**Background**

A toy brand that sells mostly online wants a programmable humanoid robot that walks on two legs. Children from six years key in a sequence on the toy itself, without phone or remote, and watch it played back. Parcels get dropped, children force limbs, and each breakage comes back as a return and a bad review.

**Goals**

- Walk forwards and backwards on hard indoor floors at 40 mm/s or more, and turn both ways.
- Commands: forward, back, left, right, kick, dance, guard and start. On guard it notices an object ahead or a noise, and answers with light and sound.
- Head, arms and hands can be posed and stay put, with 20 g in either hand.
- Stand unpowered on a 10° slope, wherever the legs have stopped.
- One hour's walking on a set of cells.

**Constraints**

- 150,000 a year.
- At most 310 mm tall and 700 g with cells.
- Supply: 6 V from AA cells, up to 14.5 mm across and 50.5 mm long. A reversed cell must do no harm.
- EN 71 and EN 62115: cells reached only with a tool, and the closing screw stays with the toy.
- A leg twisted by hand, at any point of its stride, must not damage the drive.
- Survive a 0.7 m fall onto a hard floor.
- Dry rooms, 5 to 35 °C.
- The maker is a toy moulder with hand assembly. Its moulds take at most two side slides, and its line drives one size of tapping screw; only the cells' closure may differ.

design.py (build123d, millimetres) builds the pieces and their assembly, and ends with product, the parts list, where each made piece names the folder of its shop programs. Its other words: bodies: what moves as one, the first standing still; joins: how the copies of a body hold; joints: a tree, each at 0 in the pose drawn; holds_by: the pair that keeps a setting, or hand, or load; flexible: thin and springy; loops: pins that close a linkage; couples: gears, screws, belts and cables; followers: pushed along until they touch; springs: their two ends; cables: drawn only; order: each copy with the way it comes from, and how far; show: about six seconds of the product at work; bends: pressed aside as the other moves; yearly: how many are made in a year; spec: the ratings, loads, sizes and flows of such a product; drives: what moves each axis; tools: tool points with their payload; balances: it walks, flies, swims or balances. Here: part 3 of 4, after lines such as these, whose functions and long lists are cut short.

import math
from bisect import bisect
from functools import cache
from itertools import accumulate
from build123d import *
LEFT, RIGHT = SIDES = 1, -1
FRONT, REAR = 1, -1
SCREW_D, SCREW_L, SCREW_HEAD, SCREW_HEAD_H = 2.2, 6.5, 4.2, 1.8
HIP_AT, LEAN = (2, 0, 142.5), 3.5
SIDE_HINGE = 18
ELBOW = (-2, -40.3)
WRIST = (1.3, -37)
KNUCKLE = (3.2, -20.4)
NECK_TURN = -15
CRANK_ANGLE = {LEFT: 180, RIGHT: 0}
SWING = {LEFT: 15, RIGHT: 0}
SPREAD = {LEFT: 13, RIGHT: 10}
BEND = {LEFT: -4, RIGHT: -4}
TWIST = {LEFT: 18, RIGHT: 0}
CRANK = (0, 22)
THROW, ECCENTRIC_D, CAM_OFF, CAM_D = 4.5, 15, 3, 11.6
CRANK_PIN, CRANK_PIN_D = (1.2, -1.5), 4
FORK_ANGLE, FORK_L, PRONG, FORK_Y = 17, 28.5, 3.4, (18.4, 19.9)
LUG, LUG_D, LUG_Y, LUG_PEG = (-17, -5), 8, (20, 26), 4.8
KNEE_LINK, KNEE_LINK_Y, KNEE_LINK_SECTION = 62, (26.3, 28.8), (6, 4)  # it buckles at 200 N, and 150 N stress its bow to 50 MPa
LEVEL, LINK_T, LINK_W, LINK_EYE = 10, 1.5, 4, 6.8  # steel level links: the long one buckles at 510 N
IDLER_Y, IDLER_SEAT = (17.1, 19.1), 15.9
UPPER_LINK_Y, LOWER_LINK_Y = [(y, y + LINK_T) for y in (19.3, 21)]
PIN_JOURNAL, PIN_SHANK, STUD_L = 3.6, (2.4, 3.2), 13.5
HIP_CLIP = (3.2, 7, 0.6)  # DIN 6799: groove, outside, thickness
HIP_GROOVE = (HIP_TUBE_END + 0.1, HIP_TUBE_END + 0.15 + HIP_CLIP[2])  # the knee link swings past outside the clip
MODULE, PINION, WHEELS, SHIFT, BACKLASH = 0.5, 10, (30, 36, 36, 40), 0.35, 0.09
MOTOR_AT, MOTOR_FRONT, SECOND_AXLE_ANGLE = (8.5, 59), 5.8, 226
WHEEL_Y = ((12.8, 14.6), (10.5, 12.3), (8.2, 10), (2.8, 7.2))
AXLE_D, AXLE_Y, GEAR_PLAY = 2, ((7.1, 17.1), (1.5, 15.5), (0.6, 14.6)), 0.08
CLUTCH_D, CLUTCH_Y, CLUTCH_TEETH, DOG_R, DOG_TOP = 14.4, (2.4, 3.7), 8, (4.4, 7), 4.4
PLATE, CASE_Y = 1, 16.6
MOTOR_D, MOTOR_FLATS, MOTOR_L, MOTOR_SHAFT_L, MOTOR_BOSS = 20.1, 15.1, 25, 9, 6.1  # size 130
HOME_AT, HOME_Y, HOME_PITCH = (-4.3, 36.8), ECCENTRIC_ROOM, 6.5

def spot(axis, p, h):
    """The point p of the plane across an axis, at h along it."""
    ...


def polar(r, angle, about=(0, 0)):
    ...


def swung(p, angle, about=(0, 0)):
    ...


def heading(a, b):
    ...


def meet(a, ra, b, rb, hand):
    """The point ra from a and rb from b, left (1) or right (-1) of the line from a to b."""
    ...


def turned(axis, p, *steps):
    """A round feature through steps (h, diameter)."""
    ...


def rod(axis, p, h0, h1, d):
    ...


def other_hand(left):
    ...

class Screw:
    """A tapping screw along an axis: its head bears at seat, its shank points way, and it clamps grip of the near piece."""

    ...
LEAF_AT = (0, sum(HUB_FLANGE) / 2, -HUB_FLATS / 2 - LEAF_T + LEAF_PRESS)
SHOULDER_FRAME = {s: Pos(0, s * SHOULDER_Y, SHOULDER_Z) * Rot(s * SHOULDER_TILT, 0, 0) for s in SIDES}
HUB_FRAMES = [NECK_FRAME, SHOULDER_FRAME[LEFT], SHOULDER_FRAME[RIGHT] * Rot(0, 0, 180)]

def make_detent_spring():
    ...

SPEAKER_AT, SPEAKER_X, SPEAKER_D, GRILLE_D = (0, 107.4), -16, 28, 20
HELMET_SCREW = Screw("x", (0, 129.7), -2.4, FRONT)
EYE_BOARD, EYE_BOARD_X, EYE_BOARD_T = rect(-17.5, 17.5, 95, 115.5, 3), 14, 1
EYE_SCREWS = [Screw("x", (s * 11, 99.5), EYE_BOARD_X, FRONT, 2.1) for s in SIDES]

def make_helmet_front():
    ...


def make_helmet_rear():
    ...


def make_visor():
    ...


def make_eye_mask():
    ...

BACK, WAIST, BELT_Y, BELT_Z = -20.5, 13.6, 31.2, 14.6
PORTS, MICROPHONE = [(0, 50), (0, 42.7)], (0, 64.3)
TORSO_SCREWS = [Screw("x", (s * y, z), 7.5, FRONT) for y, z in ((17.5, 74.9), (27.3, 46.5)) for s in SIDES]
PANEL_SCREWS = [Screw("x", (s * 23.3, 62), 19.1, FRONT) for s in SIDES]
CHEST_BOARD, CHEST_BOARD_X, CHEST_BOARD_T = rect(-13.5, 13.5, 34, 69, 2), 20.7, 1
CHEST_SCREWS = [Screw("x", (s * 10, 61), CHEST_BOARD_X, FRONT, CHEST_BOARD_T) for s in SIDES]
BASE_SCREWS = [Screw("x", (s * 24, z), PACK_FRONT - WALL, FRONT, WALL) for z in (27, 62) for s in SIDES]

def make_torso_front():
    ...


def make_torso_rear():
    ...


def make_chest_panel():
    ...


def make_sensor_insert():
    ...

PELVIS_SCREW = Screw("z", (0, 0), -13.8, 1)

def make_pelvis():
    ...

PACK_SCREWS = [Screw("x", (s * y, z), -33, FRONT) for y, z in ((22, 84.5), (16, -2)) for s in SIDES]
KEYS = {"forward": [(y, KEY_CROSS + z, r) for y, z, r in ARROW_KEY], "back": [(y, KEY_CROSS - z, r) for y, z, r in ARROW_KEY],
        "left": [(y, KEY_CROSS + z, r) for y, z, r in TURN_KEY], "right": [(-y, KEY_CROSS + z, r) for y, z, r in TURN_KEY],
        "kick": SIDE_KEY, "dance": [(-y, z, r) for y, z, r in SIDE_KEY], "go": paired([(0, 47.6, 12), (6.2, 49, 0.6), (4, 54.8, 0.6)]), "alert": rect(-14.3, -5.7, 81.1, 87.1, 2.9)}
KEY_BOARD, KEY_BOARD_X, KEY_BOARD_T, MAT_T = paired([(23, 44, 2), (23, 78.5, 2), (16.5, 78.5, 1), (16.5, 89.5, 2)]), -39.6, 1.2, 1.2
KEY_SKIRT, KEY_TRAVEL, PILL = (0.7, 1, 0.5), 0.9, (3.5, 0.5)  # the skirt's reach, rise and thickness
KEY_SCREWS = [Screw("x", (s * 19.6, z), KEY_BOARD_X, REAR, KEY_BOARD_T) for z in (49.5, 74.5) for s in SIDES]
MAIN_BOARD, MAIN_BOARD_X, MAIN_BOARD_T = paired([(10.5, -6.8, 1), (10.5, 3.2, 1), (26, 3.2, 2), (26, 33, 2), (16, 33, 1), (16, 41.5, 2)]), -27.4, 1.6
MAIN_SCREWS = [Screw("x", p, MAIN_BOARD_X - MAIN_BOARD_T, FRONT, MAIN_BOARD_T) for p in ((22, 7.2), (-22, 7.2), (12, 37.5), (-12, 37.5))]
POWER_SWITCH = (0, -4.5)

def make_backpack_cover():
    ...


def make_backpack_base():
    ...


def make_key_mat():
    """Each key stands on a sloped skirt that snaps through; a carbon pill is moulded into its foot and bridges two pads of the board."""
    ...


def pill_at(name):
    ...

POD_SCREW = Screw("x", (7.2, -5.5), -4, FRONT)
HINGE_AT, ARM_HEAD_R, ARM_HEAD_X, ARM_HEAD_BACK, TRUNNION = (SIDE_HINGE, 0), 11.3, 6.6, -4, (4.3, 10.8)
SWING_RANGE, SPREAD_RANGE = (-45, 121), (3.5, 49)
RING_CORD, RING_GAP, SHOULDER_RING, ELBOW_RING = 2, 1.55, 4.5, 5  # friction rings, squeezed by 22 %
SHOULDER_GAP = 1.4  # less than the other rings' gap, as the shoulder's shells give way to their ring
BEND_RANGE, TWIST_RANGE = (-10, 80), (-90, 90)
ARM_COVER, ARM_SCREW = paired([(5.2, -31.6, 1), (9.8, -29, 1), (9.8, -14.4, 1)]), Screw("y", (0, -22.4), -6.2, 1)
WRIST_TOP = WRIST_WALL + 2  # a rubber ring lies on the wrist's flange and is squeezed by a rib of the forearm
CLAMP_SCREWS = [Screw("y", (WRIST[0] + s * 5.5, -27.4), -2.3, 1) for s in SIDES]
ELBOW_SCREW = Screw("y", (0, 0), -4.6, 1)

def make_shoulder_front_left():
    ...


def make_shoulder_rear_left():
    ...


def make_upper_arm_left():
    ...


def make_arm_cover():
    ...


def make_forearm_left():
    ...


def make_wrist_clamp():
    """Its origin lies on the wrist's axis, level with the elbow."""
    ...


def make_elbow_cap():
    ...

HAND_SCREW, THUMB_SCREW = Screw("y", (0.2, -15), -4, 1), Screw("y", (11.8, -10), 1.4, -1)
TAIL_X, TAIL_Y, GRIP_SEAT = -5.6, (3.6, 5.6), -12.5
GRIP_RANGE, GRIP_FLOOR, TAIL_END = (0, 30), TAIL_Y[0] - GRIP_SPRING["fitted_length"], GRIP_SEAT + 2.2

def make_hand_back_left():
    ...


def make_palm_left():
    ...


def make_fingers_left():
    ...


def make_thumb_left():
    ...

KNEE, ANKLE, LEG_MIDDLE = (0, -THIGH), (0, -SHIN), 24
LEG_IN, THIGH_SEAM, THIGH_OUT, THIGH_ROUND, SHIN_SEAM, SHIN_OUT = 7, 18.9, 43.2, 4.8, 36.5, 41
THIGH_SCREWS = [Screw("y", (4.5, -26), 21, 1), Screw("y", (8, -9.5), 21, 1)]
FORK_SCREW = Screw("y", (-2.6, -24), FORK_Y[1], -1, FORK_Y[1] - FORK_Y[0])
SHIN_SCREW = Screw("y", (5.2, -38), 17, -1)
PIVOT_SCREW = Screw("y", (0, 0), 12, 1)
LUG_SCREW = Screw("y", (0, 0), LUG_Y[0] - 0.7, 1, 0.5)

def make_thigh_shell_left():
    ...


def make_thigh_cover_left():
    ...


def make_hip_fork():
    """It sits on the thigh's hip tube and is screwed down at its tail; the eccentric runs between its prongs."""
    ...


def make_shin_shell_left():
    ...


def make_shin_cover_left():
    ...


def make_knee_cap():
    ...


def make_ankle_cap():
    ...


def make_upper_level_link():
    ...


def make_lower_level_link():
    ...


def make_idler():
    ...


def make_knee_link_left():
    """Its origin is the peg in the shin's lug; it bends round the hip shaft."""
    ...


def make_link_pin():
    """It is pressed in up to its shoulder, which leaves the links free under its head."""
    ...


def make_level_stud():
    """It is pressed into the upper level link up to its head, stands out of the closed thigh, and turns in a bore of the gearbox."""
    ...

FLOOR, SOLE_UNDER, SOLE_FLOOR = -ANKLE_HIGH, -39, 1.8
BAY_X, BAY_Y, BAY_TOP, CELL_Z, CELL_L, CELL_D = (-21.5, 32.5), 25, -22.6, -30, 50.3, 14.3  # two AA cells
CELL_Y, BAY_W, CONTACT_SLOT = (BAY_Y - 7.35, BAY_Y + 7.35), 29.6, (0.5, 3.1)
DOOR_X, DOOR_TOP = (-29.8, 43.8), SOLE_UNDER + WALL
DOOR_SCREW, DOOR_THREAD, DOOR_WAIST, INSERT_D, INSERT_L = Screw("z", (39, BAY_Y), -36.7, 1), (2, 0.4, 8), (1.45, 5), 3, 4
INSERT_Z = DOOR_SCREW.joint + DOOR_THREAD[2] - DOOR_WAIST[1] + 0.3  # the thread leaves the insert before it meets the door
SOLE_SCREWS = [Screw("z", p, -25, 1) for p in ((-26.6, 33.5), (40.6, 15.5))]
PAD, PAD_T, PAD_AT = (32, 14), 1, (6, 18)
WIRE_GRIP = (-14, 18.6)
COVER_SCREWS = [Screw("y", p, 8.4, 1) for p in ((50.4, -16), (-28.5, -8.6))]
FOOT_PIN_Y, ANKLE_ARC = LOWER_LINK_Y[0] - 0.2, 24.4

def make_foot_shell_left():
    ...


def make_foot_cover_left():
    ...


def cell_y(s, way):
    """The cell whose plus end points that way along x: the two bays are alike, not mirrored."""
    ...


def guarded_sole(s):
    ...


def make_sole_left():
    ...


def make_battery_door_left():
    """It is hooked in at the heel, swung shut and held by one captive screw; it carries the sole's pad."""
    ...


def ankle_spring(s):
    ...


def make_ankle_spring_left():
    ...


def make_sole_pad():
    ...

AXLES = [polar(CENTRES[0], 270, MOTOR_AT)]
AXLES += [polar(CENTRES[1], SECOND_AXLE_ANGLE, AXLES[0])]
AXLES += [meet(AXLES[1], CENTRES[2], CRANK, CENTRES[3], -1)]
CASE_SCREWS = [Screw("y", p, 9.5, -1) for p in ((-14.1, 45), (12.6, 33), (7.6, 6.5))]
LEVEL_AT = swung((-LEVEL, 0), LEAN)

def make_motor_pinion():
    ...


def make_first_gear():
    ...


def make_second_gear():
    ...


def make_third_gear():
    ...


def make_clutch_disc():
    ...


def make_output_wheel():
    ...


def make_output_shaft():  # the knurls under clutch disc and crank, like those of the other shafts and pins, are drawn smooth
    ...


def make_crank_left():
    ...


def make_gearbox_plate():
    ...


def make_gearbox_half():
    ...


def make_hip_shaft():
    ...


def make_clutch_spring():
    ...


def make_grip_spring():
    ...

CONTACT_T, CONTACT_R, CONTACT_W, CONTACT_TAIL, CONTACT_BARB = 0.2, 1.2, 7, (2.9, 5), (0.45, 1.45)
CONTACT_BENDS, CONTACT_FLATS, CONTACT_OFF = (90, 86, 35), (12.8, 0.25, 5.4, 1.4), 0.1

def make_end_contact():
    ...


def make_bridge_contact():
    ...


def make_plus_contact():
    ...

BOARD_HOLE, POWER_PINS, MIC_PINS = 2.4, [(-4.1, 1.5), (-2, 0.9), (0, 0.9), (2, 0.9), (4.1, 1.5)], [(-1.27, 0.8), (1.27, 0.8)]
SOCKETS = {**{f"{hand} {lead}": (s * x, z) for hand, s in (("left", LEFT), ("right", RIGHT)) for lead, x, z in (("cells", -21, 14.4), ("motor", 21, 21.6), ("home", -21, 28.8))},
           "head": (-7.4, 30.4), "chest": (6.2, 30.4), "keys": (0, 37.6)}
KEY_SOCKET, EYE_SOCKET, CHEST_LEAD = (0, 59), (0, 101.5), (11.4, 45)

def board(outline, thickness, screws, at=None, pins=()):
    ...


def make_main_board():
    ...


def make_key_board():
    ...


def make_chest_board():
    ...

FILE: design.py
def make_eye_board():
    return board(EYE_BOARD, EYE_BOARD_T, EYE_SCREWS)


# ---------------------------------------------------------------- bought parts

STANDING, HANGING = (Align.CENTER, Align.CENTER, Align.MIN), (Align.CENTER, Align.CENTER, Align.MAX)
WASHER = (2.7, 6, 0.5)  # ISO 7089 M2.5
MOTOR_CAP, MOTOR_BOSS_H, MOTOR_TABS, MOTOR_TAB_AT = 5, 1.6, 3, 6.6
HOME_CASE, HOME_BELOW, HOME_HINGE, HOME_LEVER, HOME_LIFT, HOME_TRAVEL = (12.8, 6.5, 5.8), 1.5, (-5.4, 5.3, 2.9), (10.8, 0.3, 3.2), 12.5, 10.5
HOME_TERMINALS, HOME_TERMINAL = (-5.08, 0, 5.08), (0.5, 3.5, 1.2)
POWER_BODY, POWER_LEVER, POWER_TRAVEL = (8.6, 4.5, 4.4), (2, 4, 1.5), 2
MIC_D, MIC_H = 6, 2.7
FUSE_D, FUSE_T, FUSE_PITCH, FUSE_REACH, FUSE_FOOT, LEAD_D = 8.9, 3, 5.1, 12, 3.2, 0.5
CAPACITOR, CAPACITOR_OFF = (2.5, 3.8), 0.75


def make_screw():
    with BuildPart() as screw:
        add(turned("z", (0, 0), (-SCREW_L, 0.4), (1.76 - SCREW_L, SCREW_D), (0, SCREW_D), (0, SCREW_HEAD), (1.05, SCREW_HEAD), (SCREW_HEAD_H, 2.8)))
        with Locations((0, 0, SCREW_HEAD_H)):
            with PolarLocations(0, 2, angular_range=180):
                Box(2.2, 0.5, 1, align=HANGING, mode=Mode.SUBTRACT)
    return screw.part


def make_washer():
    with BuildPart() as washer:
        Cylinder(WASHER[1] / 2, WASHER[2], align=STANDING)
        Hole(WASHER[0] / 2)
    return washer.part


def make_door_screw():
    (d, _, length), (waist, plain) = DOOR_THREAD, DOOR_WAIST
    with BuildPart() as screw:
        add(turned("z", (0, 0), (-length, d - 0.5), (0.25 - length, d), (-plain, d), (-plain, waist), (0, waist), (0, 2 * d), (0.7, 2 * d), (1.6, 2.4)))
        with Locations((0, 0, 1.6)):
            with PolarLocations(0, 2, angular_range=180):
                Box(2, 0.5, 0.9, align=HANGING, mode=Mode.SUBTRACT)
    return screw.part


def make_door_insert():
    with BuildPart() as insert:
        Cylinder(INSERT_D / 2, INSERT_L, align=HANGING)
        Hole(DOOR_THREAD[0] / 2)
    return insert.part

def make_hip_clip():
    groove, outside, thickness = HIP_CLIP
    with BuildPart() as clip:
        with BuildSketch():
            Circle(outside / 2)
            Circle(groove / 2, mode=Mode.SUBTRACT)
            Rectangle(outside, 0.85 * groove, align=(Align.MIN, Align.CENTER), mode=Mode.SUBTRACT)
        extrude(amount=thickness)
    return clip.part


def make_key_pill():
    with BuildPart() as pill:
        Cylinder(PILL[0] / 2, PILL[1], align=STANDING)
    return pill.part


def make_axle(length):
    with BuildPart() as axle:
        Cylinder(AXLE_D / 2, length, align=STANDING)
        chamfer(axle.edges().filter_by(GeomType.CIRCLE), AXLE_D / 10)
    return axle.part


def make_ring(bore):
    with BuildPart() as ring:
        Torus((bore + RING_CORD) / 2, RING_CORD / 2)
    return ring.part


def make_cell():
    with BuildPart() as cell:
        Cylinder(CELL_D / 2, CELL_L - 1.2, align=STANDING)
        chamfer(cell.edges().filter_by(GeomType.CIRCLE), 0.45)
        Cylinder(2.55, CELL_L, align=STANDING)
    return cell.part


def make_motor():
    with BuildPart() as motor:
        for less, top, length in ((0, 0, MOTOR_L - MOTOR_CAP), (1, MOTOR_CAP - MOTOR_L, MOTOR_CAP)):
            with BuildSketch(Plane.XY.offset(top)):
                Circle((MOTOR_D - less) / 2)
                Rectangle(MOTOR_D + 1, MOTOR_FLATS - less, mode=Mode.INTERSECT)
            extrude(amount=-length)
        fillet(motor.faces().sort_by(Axis.Z)[-1].edges(), 0.9)
        Cylinder(MOTOR_BOSS / 2, MOTOR_BOSS_H, align=STANDING)
        Cylinder(AXLE_D / 2 + 0.02, 2 * MOTOR_BOSS_H + 2, mode=Mode.SUBTRACT)
        with Locations((0, 0, -MOTOR_L)):
            Cylinder(MOTOR_BOSS / 2, MOTOR_TABS / 2, align=HANGING)
            with GridLocations(2 * MOTOR_TAB_AT, 0, 2, 1):
                Box(0.4, 2, MOTOR_TABS, align=HANGING)
    return motor.part


def make_motor_shaft():
    with BuildPart() as shaft:
        with Locations((0, 0, MOTOR_SHAFT_L)):
            Cylinder(AXLE_D / 2, MOTOR_SHAFT_L + MOTOR_BOSS_H + 0.9, align=HANGING)
        chamfer(shaft.edges().group_by(Axis.Z)[-1], 0.2)
    return shaft.part


def make_motor_capacitor():
    with BuildPart() as capacitor:
        Cylinder(CAPACITOR[0] / 2, CAPACITOR[1])
        fillet(capacitor.edges().filter_by(GeomType.CIRCLE), 0.7)
        Cylinder(LEAD_D / 2, 2 * MOTOR_TAB_AT + 1.4)
    return capacitor.part


def make_cell_fuse():
    with BuildPart() as fuse:
        Cylinder(FUSE_D / 2, FUSE_T)
        fillet(fuse.edges().filter_by(GeomType.CIRCLE), 1)
        for s in SIDES:  # each lead is bent aside at its end
            add(rod("x", (s * FUSE_PITCH / 2, 0), -FUSE_REACH, 0, LEAD_D - 0.02))
            add(rod("y", (-FUSE_REACH, 0), s * (FUSE_PITCH / 2 - 0.3), s * (FUSE_PITCH / 2 + FUSE_FOOT), LEAD_D))
    return fuse.part


def make_home_switch():
    with BuildPart() as case:
        with Locations((0, HOME_CASE[1] / 2 - HOME_BELOW)):
            Box(*HOME_CASE, align=STANDING)
        chamfer(case.edges().filter_by(Axis.Z), 0.4)
        with GridLocations(HOME_PITCH, 0, 2, 1):
            Hole(1)
        with Locations(HOME_HINGE):
            Cylinder(0.65, HOME_LEVER[2] + 0.2, mode=Mode.SUBTRACT)
        with Locations([(x, -HOME_BELOW - HOME_TERMINAL[1] / 2, HOME_CASE[2] / 2) for x in HOME_TERMINALS]):
            Box(*HOME_TERMINAL)
    return case.part


def make_home_lever():
    with BuildPart() as lever:
        with Locations(Location(HOME_HINGE, (0, 0, HOME_LIFT))):
            Cylinder(0.6, HOME_LEVER[2])
            with Locations((HOME_LEVER[0] / 2, 0, 0)):
                Box(*HOME_LEVER)
    return lever.part


def make_power_switch():
    with BuildPart() as switch:
        Box(*POWER_BODY, align=STANDING)
        with Locations((0, -POWER_BODY[1] / 2, POWER_BODY[2] / 2)):
            Box(POWER_LEVER[0] + POWER_TRAVEL + 0.2, 2, POWER_LEVER[2] + 0.2, mode=Mode.SUBTRACT)
        for x, hole in POWER_PINS:
            with Locations((x, 0, 0)):
                Box(0.4, hole - 0.4, 3, align=HANGING)
    return switch.part


def make_power_lever():
    with BuildPart() as lever:
        with Locations((-POWER_TRAVEL / 2, 0.95 - POWER_BODY[1] / 2, POWER_BODY[2] / 2)):
            Box(POWER_LEVER[0], POWER_LEVER[1] + 0.95, POWER_LEVER[2], align=(Align.CENTER, Align.MAX, Align.CENTER))
    return lever.part


def make_speaker():
    r = SPEAKER_D
    with BuildPart() as speaker:
        add(turned("z", (0, 0), (-5, 13.5), (-3.1, 13.5), (-3.1, 22.8), (-1.1, 23.4), (-1.1, r), (0, r), (0, r - 4), (-0.5, r - 4), (-1.8, 9.8), (-0.6, 0)))
        with Locations((0, -8.9, -3.1)):
            Box(5.1, 3.6, 0.6, align=HANGING)  # terminals
    return speaker.part


def make_microphone():
    with BuildPart() as capsule_can:
        Cylinder(MIC_D / 2, MIC_H, align=STANDING)
        fillet(capsule_can.edges().group_by(Axis.Z)[-1], 0.25)
        with Locations([(x, 0, 0) for x, _ in MIC_PINS]):
            Cylinder(0.2, 2, align=HANGING)
    return capsule_can.part


# ---------------------------------------------------------------- right-hand pieces

def make_shoulder_front_right():
    return other_hand(make_shoulder_front_left())


def make_shoulder_rear_right():
    return other_hand(make_shoulder_rear_left())


def make_upper_arm_right():
    return other_hand(make_upper_arm_left())


def make_forearm_right():
    return other_hand(make_forearm_left())


def make_hand_back_right():
    return other_hand(make_hand_back_left())


def make_palm_right():
    return other_hand(make_palm_left())


def make_fingers_right():
    return other_hand(make_fingers_left())


def make_thumb_right():
    return other_hand(make_thumb_left())


def make_thigh_shell_right():
    return other_hand(make_thigh_shell_left())


def make_thigh_cover_right():
    return other_hand(make_thigh_cover_left())


def make_shin_shell_right():
    return other_hand(make_shin_shell_left())


def make_shin_cover_right():
    return other_hand(make_shin_cover_left())


def make_knee_link_right():
    return other_hand(make_knee_link_left())


def make_foot_shell_right():
    return other_hand(make_foot_shell_left())


def make_foot_cover_right():
    return other_hand(make_foot_cover_left())


def make_sole_right():
    return guarded_sole(RIGHT)


def make_battery_door_right():
    return other_hand(make_battery_door_left())


def make_ankle_spring_right():
    return ankle_spring(RIGHT)


def make_crank_right():
    return other_hand(make_crank_left())


# ---------------------------------------------------------------- where everything stands

HAND_OF = {LEFT: "left", RIGHT: "right"}
TORSO = Pos(HIP_AT) * Rot(0, LEAN, 0)
HEAD = TORSO * Rot(0, 0, NECK_TURN)
TURNED = {LEFT: Location(), RIGHT: Rot(0, 0, 180)}
ALONG_Y = Rot(-90, 0, 0)


def flat(p, angle=0, y=0):
    """A frame at p of the side view, turned from x toward z."""
    return Pos(p[0], y, p[1]) * Rot(0, -angle, 0)


def facing(x, way, p=(0, 0)):
    """A frame across x, at p, whose z looks forward or backward and whose y is up."""
    return Plane(spot("x", p, x), x_dir=(0, way, 0), z_dir=(way, 0, 0)).location


def leg_angles(s):
    """The angles of thigh and shin from plumb, and where hip, knee, lug and crank pin lie."""
    hip = HIP_AT[0], HIP_AT[2]
    in_world = lambda p: swung(p, -LEAN, hip)
    thigh = heading(hip, in_world(polar(THROW, CRANK_ANGLE[s], CRANK))) - 90 + FORK_ANGLE
    knee, pin = swung(KNEE, thigh, hip), in_world(swung(CRANK_PIN, CRANK_ANGLE[s], CRANK))
    lug = meet(knee, math.hypot(*LUG), pin, KNEE_LINK, 1)
    return thigh, (heading(knee, lug) - heading((0, 0), LUG) + 180) % 360 - 180, hip, knee, lug, pin


def leg_frames(s):
    thigh, shin, hip, knee, lug, pin = leg_angles(s)
    behind, across = Pos(-LEVEL, 0, 0), lambda layer: Pos(0, s * sum(layer) / 2 + LINK_T / 2, 0) * Rot(90, 0, 0)
    return {"crank": TORSO * flat(CRANK, CRANK_ANGLE[s]), "thigh": flat(hip, thigh), "shin": flat(knee, shin), "foot": flat(swung(ANKLE, shin, knee)), "idler": flat(knee) * Rot(90 - 90 * s, 0, 0),
            "knee link": flat(lug, heading(lug, pin) - 90), "upper link": behind * flat(hip, thigh) * across(UPPER_LINK_Y), "lower link": behind * flat(knee, shin) * across(LOWER_LINK_Y), "knee": flat(knee)}


def arm_frames(s):
    shoulder = TORSO * SHOULDER_FRAME[s] * flat((0, 0), SWING[s])
    upper = shoulder * Pos(0, s * SIDE_HINGE, 0) * Rot(s * SPREAD[s], 0, 0)
    fore = upper * flat(ELBOW, BEND[s])
    return {"shoulder": shoulder, "upper arm": upper, "forearm": fore, "hand": fore * flat(WRIST) * Rot(0, 0, s * TWIST[s])}


def train_frames(s):
    """Output wheel, third, second and first gear and motor pinion, each turned into mesh with the one before."""
    places, phases = [CRANK, *AXLES[::-1], MOTOR_AT], [180 / CLUTCH_TEETH]
    for a, b, teeth in zip(places, places[1:], WHEELS[::-1]):
        phases.append(heading(b, a) + 180 / PINION - (phases[-1] - heading(a, b)) * teeth / PINION)
    return {name: TORSO * TURNED[s] * flat(p, phase) for name, p, phase in zip(("output", "third gear", "second gear", "first gear", "rotor"), places, phases)}


AT = {s: {**leg_frames(s), **arm_frames(s), **train_frames(s), "torso": TORSO, "head": HEAD} for s in SIDES}
MOTOR = {s: TORSO * TURNED[s] * Plane(spot("y", MOTOR_AT, MOTOR_FRONT), x_dir=(0, 0, 1), z_dir=(0, 1, 0)).location for s in SIDES}
HOME = {s: TORSO * TURNED[s] * flat(HOME_AT, 0, HOME_Y) * ALONG_Y for s in SIDES}
POWER = TORSO * facing(MAIN_BOARD_X - MAIN_BOARD_T, REAR, POWER_SWITCH)
FUSE_AT = (BAY_X[0] + CONTACT_OFF + CONTACT_T + LEAD_D / 2 + FUSE_REACH, CELL_Y[1] - (FUSE_PITCH + FUSE_FOOT) / 2, BAY_TOP + 1.42 + FUSE_T / 2)  # one lead on the outer contact's tail
GEAR_AXLES = [(name, y0, y1 - y0) for name, (y0, y1) in zip(("first gear", "second gear", "third gear"), AXLE_Y)]


def outward(s, frame, p, y):
    """On a limb, a frame at p and y whose z looks outward."""
    return AT[s][frame] * flat(p, 0, s * y) * Rot(-90 * s, 0, 0)


def contact_at(s, end, y):
    way = -1 if end else 1
    return AT[s]["foot"] * Plane((BAY_X[end] + way * CONTACT_OFF, y, BAY_TOP), x_dir=(0, -way, 0), z_dir=(way, 0, 0)).location


def cell_at(s, way):
    plus = BAY_X[way == FRONT] - way * (CONTACT_OFF + CONTACT_T)
    return AT[s]["foot"] * Plane((plus - way * CELL_L, cell_y(s, way), CELL_Z), z_dir=(way, 0, 0)).location


def door_at(s, z):
    """On the door screw's axis, a frame whose z looks down."""
    return AT[s]["foot"] * Pos(DOOR_SCREW.p[0], s * BAY_Y, z) * Rot(180, 0, 0)


def hip_clip_at(s):
    """The clip is pushed on through the top of the thigh, behind the crank; its x looks the way it goes."""
    return AT[s]["thigh"] * flat((0, 0), -70, s * sum(HIP_GROOVE) / 2 + HIP_CLIP[2] / 2) * Rot(90, 0, 0)


TRUNK_SCREWS = {"helmet": [HELMET_SCREW], "eyes": EYE_SCREWS, "torso": TORSO_SCREWS, "panel": PANEL_SCREWS, "chest": CHEST_SCREWS, "pelvis": [PELVIS_SCREW],
                "base": BASE_SCREWS, "main": MAIN_SCREWS, "keys": KEY_SCREWS, "pack": PACK_SCREWS}
LIMB_SCREWS = {"pod": ("shoulder", [POD_SCREW]), "arm cover": ("upper arm", [ARM_SCREW]), "elbow": ("forearm", [ELBOW_SCREW]), "clamp": ("forearm", CLAMP_SCREWS), "palm": ("hand", [HAND_SCREW]),
               "thumb": ("hand", [THUMB_SCREW]), "thigh": ("thigh", THIGH_SCREWS), "fork": ("thigh", [FORK_SCREW]), "shin": ("shin", [SHIN_SCREW]), "pivots": ("shin", [PIVOT_SCREW, Screw("y", ANKLE, PIVOT_SCREW.seat, 1)]),
               "lug": ("knee link", [LUG_SCREW]), "sole": ("foot", SOLE_SCREWS), "foot cover": ("foot", COVER_SCREWS)}
SCREWS = [((name, 0), (HEAD if name in ("helmet", "eyes") else TORSO) * screw.place()) for name, group in TRUNK_SCREWS.items() for screw in group]
SCREWS += [(("gearbox", s), TORSO * TURNED[s] * screw.place()) for s in SIDES for screw in CASE_SCREWS]
SCREWS += [((name, s), AT[s][frame] * screw.place(s)) for s in SIDES for name, (frame, group) in LIMB_SCREWS.items() for screw in group]

if __name__ == "__main__":
    L, R = AT[LEFT], AT[RIGHT]
    screw, washer, cell, pad, leaf, link_pin = make_screw(), make_washer(), make_cell(), make_sole_pad(), make_detent_spring(), make_link_pin()
    motor, motor_shaft, output_shaft, clutch_spring, grip_spring = make_motor(), make_motor_shaft(), make_output_shaft(), make_clutch_spring(), make_grip_spring()
    short_axle, long_axle, shoulder_ring, elbow_ring = make_axle(GEAR_AXLES[0][2]), make_axle(GEAR_AXLES[1][2]), make_ring(SHOULDER_RING), make_ring(ELBOW_RING)
    home_switch, home_lever, end_contact, bridge_contact = make_home_switch(), make_home_lever(), make_end_contact(), make_bridge_contact()
    fork, fuse, capacitor, pill, plus_contact = make_hip_fork(), make_cell_fuse(), make_motor_capacitor(), make_key_pill(), make_plus_contact()
    upper_link, lower_link, stud, hip_clip = make_upper_level_link(), make_lower_level_link(), make_level_stud(), make_hip_clip()
    door_screw, door_insert = make_door_screw(), make_door_insert()
    assembly = Compound(children=[
        TORSO * make_gearbox_plate(),  # Gearbox plate-1
        *[TORSO * TURNED[s] * make_gearbox_half() for s in SIDES],  # Gearbox half
        TORSO * ALONG_Y * make_hip_shaft(),  # Hip shaft-1
        *[hip_clip_at(s) * hip_clip for s in SIDES],  # Hip clip
        *[MOTOR[s] * motor for s in SIDES],  # Motor
        *[MOTOR[s] * motor_shaft for s in SIDES],  # Motor shaft
        *[TORSO * Pos(s * MOTOR_AT[0] + CAPACITOR_OFF, -s * (MOTOR_L - MOTOR_FRONT + MOTOR_TABS + LEAD_D / 2), MOTOR_AT[1]) * capacitor for s in SIDES],  # Motor capacitor
        *[AT[s]["rotor"] * make_motor_pinion() for s in SIDES],  # Motor pinion
        *[AT[s]["first gear"] * make_first_gear() for s in SIDES],  # First gear
        *[AT[s]["second gear"] * make_second_gear() for s in SIDES],  # Second gear
        *[AT[s]["third gear"] * make_third_gear() for s in SIDES],  # Third gear
        *[AT[s][name] * Pos(0, y, 0) * ALONG_Y * short_axle for s in SIDES for name, y, _ in GEAR_AXLES[:1]],  # Short axle
        *[AT[s][name] * Pos(0, y, 0) * ALONG_Y * long_axle for s in SIDES for name, y, _ in GEAR_AXLES[1:]],  # Long axle
        *[AT[s]["output"] * make_output_wheel() for s in SIDES],  # Output wheel
        *[AT[s]["output"] * make_clutch_disc() for s in SIDES],  # Clutch disc
        *[AT[s]["output"] * ALONG_Y * output_shaft for s in SIDES],  # Output shaft
        *[AT[s]["output"] * Pos(0, WHEEL_Y[3][1], 0) * ALONG_Y * clutch_spring for s in SIDES],  # Clutch spring
        L["crank"] * make_crank_left(),  # Left crank-1
        R["crank"] * make_crank_right(),  # Right crank-1
        *[HOME[s] * home_switch for s in SIDES],  # Home switch
        *[HOME[s] * home_lever for s in SIDES],  # Home switch lever
        TORSO * make_pelvis(),  # Pelvis-1
        TORSO * make_torso_front(),  # Torso front-1
        TORSO * make_torso_rear(),  # Torso rear-1
        TORSO * make_chest_panel(),  # Chest panel-1
        TORSO * make_sensor_insert(),  # Sensor insert-1
        TORSO * facing(CHEST_BOARD_X, FRONT) * make_chest_board(),  # Chest board-1
        TORSO * facing(CHEST_BOARD_X + CHEST_BOARD_T, FRONT, MICROPHONE) * make_microphone(),  # Microphone-1
        *[TORSO * frame * Pos(LEAF_AT) * leaf for frame in HUB_FRAMES],  # Detent spring
        TORSO * make_backpack_base(),  # Backpack base-1
        TORSO * make_backpack_cover(),  # Backpack cover-1
        TORSO * make_key_mat(),  # Key mat-1
        *[TORSO * pill_at(name) * pill for name in KEYS],  # Key pill
        TORSO * facing(KEY_BOARD_X, REAR) * make_key_board(),  # Key board-1
        TORSO * facing(MAIN_BOARD_X, REAR) * make_main_board(),  # Main board-1
        POWER * make_power_switch(),  # Power switch-1
        POWER * make_power_lever(),  # Power switch lever-1
        HEAD * make_helmet_front(),  # Helmet front-1
        HEAD * make_helmet_rear(),  # Helmet rear-1
        HEAD * make_visor(),  # Visor-1
        HEAD * make_eye_mask(),  # Eye mask-1
        HEAD * facing(EYE_BOARD_X, FRONT) * make_eye_board(),  # Eye board-1
        HEAD * facing(SPEAKER_X, REAR, SPEAKER_AT) * make_speaker(),  # Speaker-1
        L["shoulder"] * make_shoulder_front_left(),  # Left shoulder front-1
        R["shoulder"] * make_shoulder_front_right(),  # Right shoulder front-1
        L["shoulder"] * make_shoulder_rear_left(),  # Left shoulder rear-1
        R["shoulder"] * make_shoulder_rear_right(),  # Right shoulder rear-1
        *[AT[s]["upper arm"] * facing(ARM_HEAD_X + 0.2 + SHOULDER_GAP / 2, FRONT) * shoulder_ring for s in SIDES],  # Shoulder ring
        L["upper arm"] * make_upper_arm_left(),  # Left upper arm-1
        R["upper arm"] * make_upper_arm_right(),  # Right upper arm-1
        *[AT[s]["upper arm"] * TURNED[s] * make_arm_cover() for s in SIDES],  # Arm cover
        *[outward(s, "forearm", (0, 0), RING_GAP / 2 - 0.15) * elbow_ring for s in SIDES],  # Elbow ring
        *[AT[s]["hand"] * Pos(0, 0, WRIST_TOP + RING_GAP / 2) * elbow_ring for s in SIDES],  # Wrist ring
        *[AT[s]["forearm"] * TURNED[s] * make_elbow_cap() for s in SIDES],  # Elbow cap
        L["forearm"] * make_forearm_left(),  # Left forearm-1
        R["forearm"] * make_forearm_right(),  # Right forearm-1
        *[AT[s]["forearm"] * Pos(WRIST[0], 0, 0) * TURNED[s] * make_wrist_clamp() for s in SIDES],  # Wrist clamp
        L["hand"] * make_hand_back_left(),  # Left hand back-1
        R["hand"] * make_hand_back_right(),  # Right hand back-1
        L["hand"] * make_palm_left(),  # Left palm-1
        R["hand"] * make_palm_right(),  # Right palm-1
        L["hand"] * make_fingers_left(),  # Left fingers-1
        R["hand"] * make_fingers_right(),  # Right fingers-1
        L["hand"] * make_thumb_left(),  # Left thumb-1
        R["hand"] * make_thumb_right(),  # Right thumb-1
        *[outward(s, "hand", (TAIL_X, GRIP_SEAT), GRIP_FLOOR) * grip_spring for s in SIDES],  # Grip spring
        L["thigh"] * make_thigh_shell_left(),  # Left thigh shell-1
        R["thigh"] * make_thigh_shell_right(),  # Right thigh shell-1
        L["thigh"] * make_thigh_cover_left(),  # Left thigh cover-1
        R["thigh"] * make_thigh_cover_right(),  # Right thigh cover-1
        *[AT[s]["thigh"] * Pos(0, s * sum(FORK_Y) / 2 + (FORK_Y[1] - FORK_Y[0]) / 2, 0) * Rot(90, 0, 0) * fork for s in SIDES],  # Hip fork
        L["shin"] * make_shin_shell_left(),  # Left shin shell-1
        R["shin"] * make_shin_shell_right(),  # Right shin shell-1
        L["shin"] * make_shin_cover_left(),  # Left shin cover-1
        R["shin"] * make_shin_cover_right(),  # Right shin cover-1
        *[AT[s]["shin"] * TURNED[s] * make_knee_cap() for s in SIDES],  # Knee cap
        *[AT[s]["shin"] * flat(ANKLE) * TURNED[s] * make_ankle_cap() for s in SIDES],  # Ankle cap
        L["knee link"] * make_knee_link_left(),  # Left knee link-1
        R["knee link"] * make_knee_link_right(),  # Right knee link-1
        *[outward(s, "knee link", (0, 0), LUG_SCREW.seat) * washer for s in SIDES],  # Washer
        *[AT[s]["upper link"] * upper_link for s in SIDES],  # Upper level link
        *[outward(s, "torso", LEVEL_AT, UPPER_LINK_Y[1]) * stud for s in SIDES],  # Level stud
        *[AT[s]["lower link"] * lower_link for s in SIDES],  # Lower level link
        *[AT[s]["idler"] * make_idler() for s in SIDES],  # Idler
        *[outward(s, "knee", (-LEVEL, 0), IDLER_Y[1] + PIN_JOURNAL) * link_pin for s in SIDES],  # Knee pin
        *[outward(s, "foot", (-LEVEL, 0), FOOT_PIN_Y) * Rot(180, 0, 0) * link_pin for s in SIDES],  # Foot pin
        L["foot"] * make_foot_shell_left(),  # Left foot shell-1
        R["foot"] * make_foot_shell_right(),  # Right foot shell-1
        L["foot"] * make_foot_cover_left(),  # Left foot cover-1
        R["foot"] * make_foot_cover_right(),  # Right foot cover-1
        L["foot"] * make_sole_left(),  # Left sole-1
        R["foot"] * make_sole_right(),  # Right sole-1
        L["foot"] * make_ankle_spring_left(),  # Left ankle spring-1
        R["foot"] * make_ankle_spring_right(),  # Right ankle spring-1
        L["foot"] * make_battery_door_left(),  # Left battery door-1
        R["foot"] * make_battery_door_right(),  # Right battery door-1
        *[door_at(s, DOOR_SCREW.seat) * door_screw for s in SIDES],  # Door screw
        *[door_at(s, INSERT_Z) * door_insert for s in SIDES],  # Door insert
        *[AT[s]["foot"] * Pos(PAD_AT[0], s * PAD_AT[1], FLOOR) * pad for s in SIDES],  # Sole pad
        *[contact_at(s, 0, cell_y(s, FRONT)) * end_contact for s in SIDES],  # End contact
        *[contact_at(s, 0, cell_y(s, REAR)) * plus_contact for s in SIDES],  # Plus contact
        *[contact_at(s, 1, s * BAY_Y) * bridge_contact for s in SIDES],  # Bridge contact
        *[AT[s]["foot"] * Pos(FUSE_AT[0], s * FUSE_AT[1], FUSE_AT[2]) * fuse for s in SIDES],  # Cell fuse
        *[cell_at(s, way) * cell for s in SIDES for way in (FRONT, REAR)],  # Cell
        *[place * screw for _, place in SCREWS],  # Screw
    ])


# ---------------------------------------------------------------- product

X, Y, Z = (1, 0, 0), (0, 1, 0), (0, 0, 1)
WHITE, BLACK, NATURAL = "#f4f4f6 plastic", "#121214 plastic", "#ece8dc plastic"
POM = "acetal (POM)"
CONTACTS, PILLS = ("End contact", "Plus contact", "Bridge contact"), [f"Key pill-{k + 1}" for k in range(len(KEYS))]
MOTOR_NAME = "small brushed DC motor 130, 6 V, 12500 rpm, knurled shaft"
HOME_NAME = "lever microswitch 12.8 x 5.8 x 6.5, 3 A"
POWER_NAME = "slide switch SPDT, 8.6 x 4.4, 2 mm travel, lever 4, right angle"


def point(frame, p=(0, 0, 0)):
    return [round(v, 4) for v in (frame * Pos(p)).position]


def along(frame, way, sign=1):
    return [round(sign * v, 6) for v in (frame * Pos(way)).position - frame.position]


def own(name, s):
    """The copy of a handed piece."""
    return f"{HAND_OF[s].capitalize()} {name}-1"


def copies(name, s, each=1):
    """One side's copies of a piece that both sides share."""
    return [f"{name}-{k + 1 + each * (s == RIGHT)}" for k in range(each)]


def one(name, s):
    return copies(name, s)[0]


def screws(group, s=0):
    return [f"Screw-{k + 1}" for k, (key, _) in enumerate(SCREWS) if key == (group, s)]


def of(name, s):
    """The body or joint of that name on one side."""
    return name if name in ("torso", "head") else f"{HAND_OF[s]} {name}"


def made(material, finish, *names, **more):
    return {name: {"folder": name.lower().replace(" ", "_"), "material": material, "finish": finish, **more} for name in names}


def handed(*names):
    return [f"{HAND_OF[s].capitalize()} {name}" for name in names for s in SIDES]


def limb_bodies(s):
    return {of(name, s): members for name, members in {
        # the output wheel turns with the crank only until the clutch slips
        "crank": [own("crank", s), *[one(name, s) for name in ("Output shaft", "Output wheel", "Clutch disc", "Clutch spring")]],
        "third gear": [one("Third gear", s)],
        "second gear": [one("Second gear", s)],
        "first gear": [one("First gear", s)],
        "rotor": [one("Motor shaft", s), one("Motor pinion", s)],
        "home lever": [one("Home switch lever", s)],
        "thigh": [own("thigh shell", s), own("thigh cover", s), one("Hip fork", s), *screws("thigh", s), *screws("fork", s)],
        "shin": [own("shin shell", s), own("shin cover", s), one("Knee cap", s), one("Ankle cap", s), *screws("shin", s), *screws("pivots", s)],
        "foot": [own("foot shell", s), own("foot cover", s), own("sole", s), own("battery door", s), own("ankle spring", s), *copies("Cell", s, 2), *screws("sole", s), *screws("foot cover", s),
                 *[one(name, s) for name in ("Foot pin", *CONTACTS, "Cell fuse", "Sole pad", "Door screw", "Door insert")]],
        "knee link": [own("knee link", s), one("Washer", s), *screws("lug", s)],
        "idler": [one("Idler", s), one("Knee pin", s)],
        "upper link": [one("Upper level link", s), one("Level stud", s)],
        "lower link": [one("Lower level link", s)],
        "shoulder": [own("shoulder front", s), own("shoulder rear", s), one("Shoulder ring", s), *screws("pod", s)],
        "upper arm": [own("upper arm", s), one("Arm cover", s), one("Elbow ring", s), *screws("arm cover", s)],
        "forearm": [own("forearm", s), one("Wrist clamp", s), one("Wrist ring", s), one("Elbow cap", s), *screws("elbow", s), *screws("clamp", s)],
        "hand": [own("hand back", s), own("palm", s), own("thumb", s), one("Grip spring", s), *screws("palm", s), *screws("thumb", s)],
        "fingers": [own("fingers", s)]}.items()}

def limb_joints(s):
    at, since = AT[s], lambda limits, pose: [limit - pose[s] for limit in limits]
    hinge = lambda name, on, moves, frame, p=(0, 0, 0), axis=Y, sign=1, **more: {"name": of(name, s), "type": "hinge", "on": of(on, s), "moves": of(moves, s), "at": point(frame, p), "axis": along(frame, axis, sign), **more}
    side = lambda y, p=(0, 0): (p[0], s * y, p[1])
    return [
        hinge("crank", "torso", "crank", at["crank"], side(CASE_Y), sign=-1),
        *[hinge(name, "torso", name, at[name], (0, WHEEL_Y[1][0], 0), sign=-s) for name in ("third gear", "second gear", "first gear", "rotor")],
        hinge("home lever", "torso", "home lever", HOME[s], HOME_HINGE, Z, -1, range=[0, HOME_TRAVEL]),
        # hips, knees, ankles and links don't turn all round: the crank swings the hip through 23 degrees, knee and ankle through 15
        hinge("hip", "torso", "thigh", at["thigh"], side(LEG_MIDDLE), sign=-1),
        hinge("knee", "thigh", "shin", at["shin"], side(LEG_MIDDLE)),
        hinge("ankle", "shin", "foot", at["foot"], side(LEG_MIDDLE), sign=-1),
        hinge("knee link", "shin", "knee link", at["knee link"], side(sum(LUG_Y) / 2)),
        hinge("idler", "shin", "idler", at["knee"], side(sum(IDLER_Y) / 2)),
        hinge("upper link", "idler", "upper link", at["knee"], side(sum(UPPER_LINK_Y) / 2, (-LEVEL, 0))),
        hinge("lower link", "idler", "lower link", at["knee"], side(sum(LOWER_LINK_Y) / 2, (-LEVEL, 0))),
        hinge("shoulder swing", "torso", "shoulder", at["shoulder"], sign=-1, range=since(SWING_RANGE, SWING), holds_by=[f"Detent spring-{2 + (s == RIGHT)}", own("shoulder front", s)]),
        hinge("shoulder spread", "shoulder", "upper arm", at["upper arm"], axis=X, sign=s, range=since(SPREAD_RANGE, SPREAD), holds_by=[one("Shoulder ring", s), own("upper arm", s)]),
        hinge("elbow", "upper arm", "forearm", at["forearm"], sign=-1, range=since(BEND_RANGE, BEND), holds_by=[one("Elbow ring", s), own("forearm", s)]),
        hinge("wrist", "forearm", "hand", at["hand"], axis=Z, sign=s, range=since(TWIST_RANGE, TWIST), holds_by=[one("Wrist ring", s), own("palm", s)]),
        hinge("grip", "hand", "fingers", at["hand"], (0, s * KNUCKLE[0], KNUCKLE[1]), X, s, range=list(GRIP_RANGE))]


def leg_loops(s):
    at = AT[s]
    pin = lambda a, b, frame, p, y: {"between": [of(a, s), of(b, s)], "at": point(at[frame], (p[0], s * y, p[1])), "axis": list(Y)}
    return [{**pin("thigh", "crank", "crank", (THROW, 0), THIGH_SEAM), "type": "slot", "along": along(at["thigh"], spot("y", swung((0, 1), -FORK_ANGLE), 0))},
            pin("knee link", "crank", "crank", CRANK_PIN, sum(KNEE_LINK_Y) / 2),
            pin("upper link", "torso", "torso", LEVEL_AT, CASE_Y - 2),
            pin("lower link", "foot", "foot", (-LEVEL, 0), sum(LOWER_LINK_Y) / 2)]


def gear_couples(s):
    joints, wheels = ("crank", "third gear", "second gear", "first gear", "rotor"), ("Output wheel", "Third gear", "Second gear", "First gear", "Motor pinion")
    return [{"follows": of(joints[k + 1], s), "drive": of(joints[k], s), "ratio": -teeth / PINION, "between": [one(wheels[k + 1], s), one(wheels[k], s)]} for k, teeth in enumerate(WHEELS[::-1])]


def limb_joins(s):
    # a contact's barbs don't spring: they cut their way through the slot in the sole and catch behind it
    pressed = [(one("Motor pinion", s), one("Motor shaft", s)), (one("Clutch disc", s), one("Output shaft", s)), (own("crank", s), one("Output shaft", s)), (one("Home switch", s), one("Gearbox half", s)),
               (one("Knee pin", s), one("Idler", s)), (one("Foot pin", s), own("foot shell", s)), (one("Level stud", s), one("Upper level link", s)), (one("Door insert", s), own("sole", s))]
    return ([[*pair, "press"] for pair in pressed] + [[one(strip, s), own("sole", s), "snap"] for strip in CONTACTS]
            + [[one("Sole pad", s), own("battery door", s), "glue"], [one("Cell fuse", s), one("Plus contact" if s == LEFT else "End contact", s), "solder"], [one("Motor capacitor", s), one("Motor", s), "solder"]])


def put(names, frame=None, way=None, travel=30):
    step = {"put": [names] if isinstance(names, str) else names}
    return {**step, "from": along(frame, way), "travel": travel} if frame else step


def drive_steps(s):
    out, back = (0, s, 0), (0, -s, 0)
    on = lambda names, way=out, travel=30: put(names, TORSO, way, travel)
    return [{"group": of("clutch", s), "steps": [put(one("Output shaft", s)), *[on(one(name, s), back) for name in ("Clutch spring", "Output wheel", "Clutch disc")]]},
            on("@" + of("clutch", s)), on([*copies("Long axle", s, 2), one("Short axle", s)]), *[on(one(name, s)) for name in ("Third gear", "Second gear", "First gear", "Motor pinion")],
            on(one("Gearbox half", s), travel=40), on(screws("gearbox", s)), on(own("crank", s))]


def leg_steps(s):
    out, back, down = (0, s, 0), (0, -s, 0), (0, 0, -1)
    on = lambda names, way, travel=45: put(names, AT[s]["foot"], way, travel)
    return [{"group": of("sole", s), "steps": [put(own("sole", s)), on(one("Door insert", s), Z), on([one(strip, s) for strip in CONTACTS], down), on(one("Cell fuse", s), Z)]},
            {"group": of("upper link", s), "steps": [put(one("Upper level link", s)), on(one("Level stud", s), out)]},
            {"group": of("fork", s), "steps": [put(own("thigh cover", s)), on(one("Hip fork", s), out), on(screws("fork", s), out)]},
            {"group": of("foot", s), "steps": [put(own("foot shell", s)), on(own("ankle spring", s), back), on(one("Lower level link", s), back), on(one("Foot pin", s), back), on("@" + of("sole", s), down), on(screws("sole", s), down)]},
            {"group": of("leg", s), "steps": [put(own("shin shell", s)), on(one("Idler", s), out), on("@" + of("upper link", s), out), on("@" + of("foot", s), out, 60), on(one("Knee pin", s), out),
                                              on(own("foot cover", s), back), on(screws("foot cover", s), back), on(own("knee link", s), out), on(one("Washer", s), back), on(screws("lug", s), back),
                                              on("@" + of("fork", s), back), on(own("thigh shell", s), out), on(screws("thigh", s), back), on(own("shin cover", s), out), on(screws("shin", s), out),
                                              on([one("Knee cap", s), one("Ankle cap", s)], out), on(screws("pivots", s), back)]},
            # hip shaft, level stud, fork and knee link enter one after another, each in view and within reach
            on("@" + of("leg", s), out, 60), put(one("Hip clip", s), hip_clip_at(s), (-1, 0, 0)), on([one("Home switch", s), one("Home switch lever", s)], out)]


def door_steps(s):
    foot, down, tilt = AT[s]["foot"], (0, 0, -1), 18
    swing = {"at": point(foot, (DOOR_X[0], 0, SOLE_UNDER)), "axis": list(Y), "angle": tilt}
    return [{"group": of("door", s), "steps": [put(own("battery door", s)), put(one("Sole pad", s), foot, down)]},
            put(copies("Cell", s, 2), foot, down), {**put("@" + of("door", s), foot, spot("y", polar(1, -tilt), 0)), "turn": swing}, put(one("Door screw", s), foot, down)]


def arm_steps(s):
    out, back = (0, s, 0), (0, -s, 0)
    hand, fore, upper = [lambda names, way, frame=AT[s][name]: put(names, frame, way) for name in ("hand", "forearm", "upper arm")]
    return [{"group": of("hand", s), "steps": [put(own("palm", s)), hand(own("thumb", s), back), hand(screws("thumb", s), out), hand(one("Grip spring", s), out), hand(own("fingers", s), out),
                                               hand(own("hand back", s), out), hand(screws("palm", s), back), hand(one("Wrist ring", s), Z)]},
            {"group": of("arm", s), "steps": [put(own("forearm", s)), fore("@" + of("hand", s), back), fore(one("Wrist clamp", s), back), fore(screws("clamp", s), back), fore(one("Elbow ring", s), out),
                                              fore(own("upper arm", s), out), fore(one("Elbow cap", s), out), fore(screws("elbow", s), back), upper(one("Arm cover", s), back), upper(screws("arm cover", s), back),
                                              upper(one("Shoulder ring", s), X), upper(own("shoulder front", s), X), upper(own("shoulder rear", s), (-1, 0, 0)), upper(screws("pod", s), (-1, 0, 0))]}]


def ahead(names, frame=TORSO):
    return put(names, frame, X, 60)


def behind(names, frame=TORSO):
    return put(names, frame, (-1, 0, 0), 45)


def cable(d, colour, *stops):
    """A lead through stops (body, side, point in the body's frame)."""
    points = [Vector(point(AT[s or LEFT][body], p)) for body, s, p in stops]
    runs = [(b - a).normalized() for a, b in zip(points, points[1:])]
    ways = [(a + b).normalized() for a, b in zip(runs[:1] + runs, runs + runs[-1:])]
    return {"d": d, "finish": f"{colour} plastic", "through": [[of(body, s), [round(v, 2) for v in p], [round(v, 3) for v in way]] for (body, s, _), p, way in zip(stops, points, ways)]}


def through(body, s, *points):
    return [(body, s, (x, y * (s or 1), z)) for x, y, z in points]


def plugged(socket, pin, y, z):
    """From (y, z) in the backpack, in a loop down into a socket of the main board; pin: its distance from the socket's middle."""
    (u, v), top = SOCKETS[socket], MAIN_BOARD_X - MAIN_BOARD_T
    reach = min(9.1 + (z - v) / 4, 14.5)
    return through("torso", 0, (top - reach, (y - u - pin) / 2, (z + v) / 2), (top - 7, -u - pin, v), (top - 2, -u - pin, v), (top - 0.2, -u - pin, v))


def side_lead(s, socket, pin, y, z):
    """Through the hole in that side of the back, and past the main board."""
    return through("torso", s, (BACK + 2.5, y, z), (BACK - 2.5, y, z), (-33, y, z)) + plugged(socket, pin, s * y, z)


def side_cables(s):
    leads, home = [], s * HOME_AT[0]
    for k, colour in enumerate(("red", "black")):
        pin, o = 2 * k - 1, 1.3 * k
        fused = [(FUSE_AT[0] - FUSE_REACH + 0.3, FUSE_AT[1] - FUSE_PITCH / 2 - FUSE_FOOT + 0.3, FUSE_AT[2]), (-17.9, 19.8, -20 + o)]
        start = fused if (colour == "red") == (s == LEFT) else [(BAY_X[0] + 0.4, CELL_Y[0] + 0.8, BAY_TOP + 2.6 + o)]
        leads.append(cable(0.9, colour, *through("foot", s, *start, (*WIRE_GRIP, -20 + o), (-10.2 - o / 3, 18.6, -18.6 + o), (-8.2 - o, 18.6 - o / 2, -14), (-9.8, 18.6 - o, -6.5), (-11, 18.6 - o, 0)),
                           *through("shin", s, (-8.5, 18.6 - o, -56), (-5 - o, 19, -42), (-4 - o, 25.3, -25), (-6.6 - o, 25.3, -9)),
                           *through("thigh", s, (-7.2 - o, 25.3, -39), (-7.4 - o, 25, -27), (-5.6 - o, 24.4, -10), (-6.8 - o, 24.4, 8)),
                           *through("torso", s, (-10.8 - o, 24.3, 16), (-10.8 - o, 23.6, 25), (-12 - o / 2, 22.2 - o, 32.5)), *side_lead(s, of("cells", s), pin, 22.2 - 1.6 * k, 35.6)))
        x, z = s * MOTOR_AT[0], MOTOR_AT[1] - pin * MOTOR_TAB_AT
        down = [(x, 22.4, z - 0.9), (x - 1.7, 21.6, z - 6), (x - 1.7, 21.5, z - 17.6)] if pin < 0 else [(x, 22.3, z - 0.4), (x - 0.4, 21.4, z - 5)]
        leads.append(cable(0.9, colour, *through("torso", -s, *down, (x / 2 - 8 + o / 2, 19.4, 43.4 - o), (-16, 19.1, 40.7 - 1.6 * k)), *side_lead(-s, of("motor", s), pin, 19.1, 40.4 - 1.6 * k)[1:]))
        x = home + s * HOME_TERMINALS[k]
        leads.append(cable(0.8, "yellow", *through("torso", s, (x, HOME_Y + HOME_CASE[2] / 2, 41.9), (x * 0.65 - 6.3, 22.9 - o, 43.5 + o)), *side_lead(s, of("home", s), pin, 22.2 - 1.5 * k, 40.4)))
    return leads


def neck_lead(y, pin):
    """Down the hollow neck, over the gearbox and into the backpack."""
    return (through("head", 0, (0, y, 88), (0, y, 80)) + through("torso", 0, (-2, y, 75), (-7, y, 73.5), (BACK + 2, y, 73.5), (BACK - 2.5, y, 73.5), (-27, y + 3, 68), (-28, y + 10, 54), (-33, y + 8, 43))
            + plugged("head", pin, y + 8, 43))


def chest_core(k):
    """A core of the chest's ribbon, counted from its middle: past the gearbox and through the left-hand hole."""
    (y, z), o = CHEST_LEAD, 0.75 * k
    way = [(CHEST_BOARD_X - 0.2, y, z + 3.6 * k), (19.7, 14.7, 44.5 + 2.4 * k), (17.6, 17.6, 43.6 + 1.3 * k), (13, 18.2, 43 + o), (-4, 18, 42.2 + o), (-12, 18.8 + o / 2, 39 + o / 2)]
    return cable(0.7, "grey", *through("torso", 0, *way), *side_lead(LEFT, "chest", 2 * k, 20.1 + o, 37.2))


# Rails: two AA cells in each foot, each pair behind a 1.1 A resettable fuse, give 6 V: 0.8 A when it walks and sounds, 2 A for a moment when both motors start.
# On the main board it passes a MOSFET against wrong polarity and one that the slide switch turns on, which so cuts the drives; a regulator makes 3.3 V, 50 mA, from it.
# Each motor hangs on a 0.5 A resettable fuse and a bridge of AO3400A and AO3401A MOSFETs (6 V, 4 A) by a red and a black wire; each home switch on an input of the controller by two yellow ones.
# The speaker (6 V, by a transistor) and the eyes (3.3 V) are fed through the neck; the chest's sensors (3.3 V) and the keypad have a ribbon each.
CABLES = [*side_cables(LEFT), *side_cables(RIGHT),
          *[cable(0.8, "blue", *through("head", 0, (SPEAKER_X + 3.8, tag, SPEAKER_AT[1] - 8.9), (-8, tag, 98), (-2.5, y, 94)), *neck_lead(y, pin)) for tag, y, pin in ((1.6, 2.2, -3), (-1.6, 1, -1))],
          *[cable(0.8, "orange", *through("head", 0, (EYE_BOARD_X - 0.2, pad, EYE_SOCKET[1]), (7, pad, EYE_SOCKET[1]), (1.5, y, 96)), *neck_lead(y, pin)) for pad, y, pin in ((1, -1, 1), (-1, -2.2, 3))],
          *[chest_core(k) for k in range(-2, 3)],
          *[cable(0.7, "grey", *through("torso", 0, (KEY_BOARD_X + 0.2, y, KEY_SOCKET[1]), (-33, y, KEY_SOCKET[1]), (-30, y, 55), (-35.4, y, 46.6)), *plugged("keys", -y, y, 45.6)) for y in range(-5, 6, 2)]]

ORDER = [
    put("Gearbox plate-1"), put("Hip shaft-1", TORSO, Y, 60), *[put([one("Motor", s), one("Motor shaft", s)], TORSO, (0, -s, 0)) for s in SIDES],
    *drive_steps(LEFT), *drive_steps(RIGHT), *[put(one("Motor capacitor", s), TORSO, (0, -s, 0)) for s in SIDES], put("Pelvis-1", TORSO, (0, 0, -1), 40), put(screws("pelvis"), TORSO, (0, 0, -1)),
    *leg_steps(LEFT), *leg_steps(RIGHT), *arm_steps(LEFT), *arm_steps(RIGHT),
    {"group": "face", "steps": [put("Visor-1"), behind("Eye mask-1", HEAD), behind("Eye board-1", HEAD), behind(screws("eyes"), HEAD)]},
    {"group": "head", "steps": [put("Helmet rear-1"), ahead("Speaker-1", HEAD), ahead("@face", HEAD), ahead("Helmet front-1", HEAD), behind(screws("helmet"), HEAD)]},
    {"group": "chest board", "steps": [put("Chest board-1"), ahead("Microphone-1")]},
    {"group": "chest", "steps": [put("Torso front-1"), ahead("Chest panel-1"), behind(screws("panel")), behind("Sensor insert-1"), behind("@chest board"), behind(screws("chest"))]},
    behind("Torso rear-1"), *[ahead("@" + of("arm", s)) for s in SIDES], ahead("@head"), ahead([f"Detent spring-{k}" for k in (1, 2, 3)]), ahead("@chest"), behind(screws("torso")),
    behind("Backpack base-1"), behind(screws("base")),
    {"group": "main board", "steps": [put("Main board-1"), behind(["Power switch-1", "Power switch lever-1"])]}, behind("@main board"), behind(screws("main")),
    {"group": "keys", "steps": [put("Key mat-1"), ahead(PILLS)]},
    {"group": "keypad", "steps": [put("Backpack cover-1"), ahead("@keys"), ahead("Key board-1"), ahead(screws("keys"))]}, behind("@keypad"), behind(screws("pack")),
    *door_steps(LEFT), *door_steps(RIGHT)]

product = {
    "name": "Programmable walking toy robot",
    "yearly": 150000,
    "pieces": {
        **made("ABS", WHITE, "Helmet front", "Helmet rear", "Torso front", "Torso rear", "Pelvis", "Backpack base", "Backpack cover", "Arm cover", "Wrist clamp", "Elbow cap", "Knee cap", "Ankle cap",
               *handed("shoulder front", "shoulder rear", "upper arm", "forearm", "hand back", "palm", "thigh shell", "thigh cover", "shin shell", "shin cover", "foot shell", "foot cover")),
        **made("ABS", BLACK, "Chest panel", "Sensor insert", "Eye mask", *handed("fingers", "thumb", "sole", "battery door")),
        **made("PC", "#2a0c0a plastic", "Visor"),
        **made("silicone", "#9aa0aa rubber", "Key mat"),
        **made("rubber", "black rubber", "Sole pad"),
        **made(POM, NATURAL, "Motor pinion", "First gear", "Second gear", "Third gear", "Output wheel", "Clutch disc"),
        **made(POM, WHITE, "Gearbox plate", "Gearbox half", "Idler", *handed("crank", "knee link")),
        **made("bolt steel 23MnB4", "nickel", "Hip shaft", "Level stud", "Output shaft"),
        **made("bolt steel 23MnB4", "nickel", "Knee pin", "Foot pin", folder="link_pin"),
        **made("structural steel S355", "zinc steel", "Hip fork", "Upper level link", "Lower level link"),
        **made("spring steel", "steel", "Clutch spring", "Grip spring"),
        **made("spring steel", "steel", *handed("ankle spring"), flexible=True),
        **made("stainless spring steel 301", "stainless steel", "Detent spring", flexible=True),
        **made("stainless spring steel 301", "nickel", *CONTACTS, flexible=True),
        **made("FR4", "green", "Main board", "Key board", "Chest board", "Eye board"),
        "Screw": {"bought": "TAPPING 2.2x6.5"},
        "Door screw": {"bought": "captive pan head screw M2 x 8, cross recess, waisted shank", "material": "steel", "finish": "zinc steel", "grams": 0.25,
                       "threads": [{"male": True, "d": DOOR_THREAD[0], "pitch": DOOR_THREAD[1], "from": [0, 0, -DOOR_WAIST[1]], "to": [0, 0, -DOOR_THREAD[2]]}]},
        "Door insert": {"bought": "INSERT M2x4"},
        "Hip clip": {"bought": "DIN6799 3.2", "flexible": True},
        "Key pill": {"bought": "conductive carbon silicone pill 3.5 x 0.5, under 100 ohm", "material": "silicone", "finish": "black rubber", "grams": 0.006},
        "Washer": {"bought": "ISO7089 M2.5"},
        "Short axle": {"bought": "ISO2338 2x10"},
        "Long axle": {"bought": "ISO2338 2x14"},
        "Shoulder ring": {"bought": "ORING 4.5x2"},
        "Elbow ring": {"bought": "ORING 5x2"},
        "Wrist ring": {"bought": "ORING 5x2"},
        "Cell": {"bought": "CELL AA", "grams": 23},
        "Motor": {"bought": MOTOR_NAME, "material": "steel", "finish": "zinc steel", "grams": 16.6},
        "Motor shaft": {"bought": MOTOR_NAME, "material": "steel", "finish": "steel", "grams": 0.27},
        "Motor capacitor": {"bought": "ceramic capacitor 100 nF, 50 V, axial leads", "material": "ceramic", "finish": "#d9a441 plastic", "grams": 0.1},
        "Cell fuse": {"bought": "resettable fuse (PTC) 1.1 A, 30 V, radial leads", "material": "epoxy", "finish": "#d9b52b plastic", "grams": 0.35},
        "Home switch": {"bought": HOME_NAME, "material": "pbt", "finish": "black plastic", "grams": 0.52},
        "Home switch lever": {"bought": HOME_NAME, "material": "stainless steel 301", "finish": "stainless steel", "grams": 0.1},
        "Power switch": {"bought": POWER_NAME, "material": "zinc steel", "finish": "zinc steel", "grams": 0.37},
        "Power switch lever": {"bought": POWER_NAME, "material": "pom", "finish": "black plastic", "grams": 0.04},
        "Speaker": {"bought": "film loudspeaker 28 mm, 8 ohm, 0.5 W", "material": "zinc steel", "finish": "zinc steel", "grams": 5.5},
        "Microphone": {"bought": "electret microphone 6 mm with pins, -42 dB", "material": "aluminium", "finish": "aluminium", "grams": 0.26}},
    "bodies": {"torso": ["Gearbox plate-1"], "power lever": ["Power switch lever-1"],
               "head": ["Helmet front-1", "Helmet rear-1", "Visor-1", "Eye mask-1", "Eye board-1", "Speaker-1", *screws("helmet"), *screws("eyes")], **limb_bodies(LEFT), **limb_bodies(RIGHT)},
    "joins": [["Hip shaft-1", "Gearbox plate-1", "press"], ["Speaker-1", "Helmet rear-1", "glue"], *[["Key mat-1", pill, "overmould"] for pill in PILLS],
              ["Microphone-1", "Chest board-1", "solder"], ["Power switch-1", "Main board-1", "solder"], *limb_joins(LEFT), *limb_joins(RIGHT)],
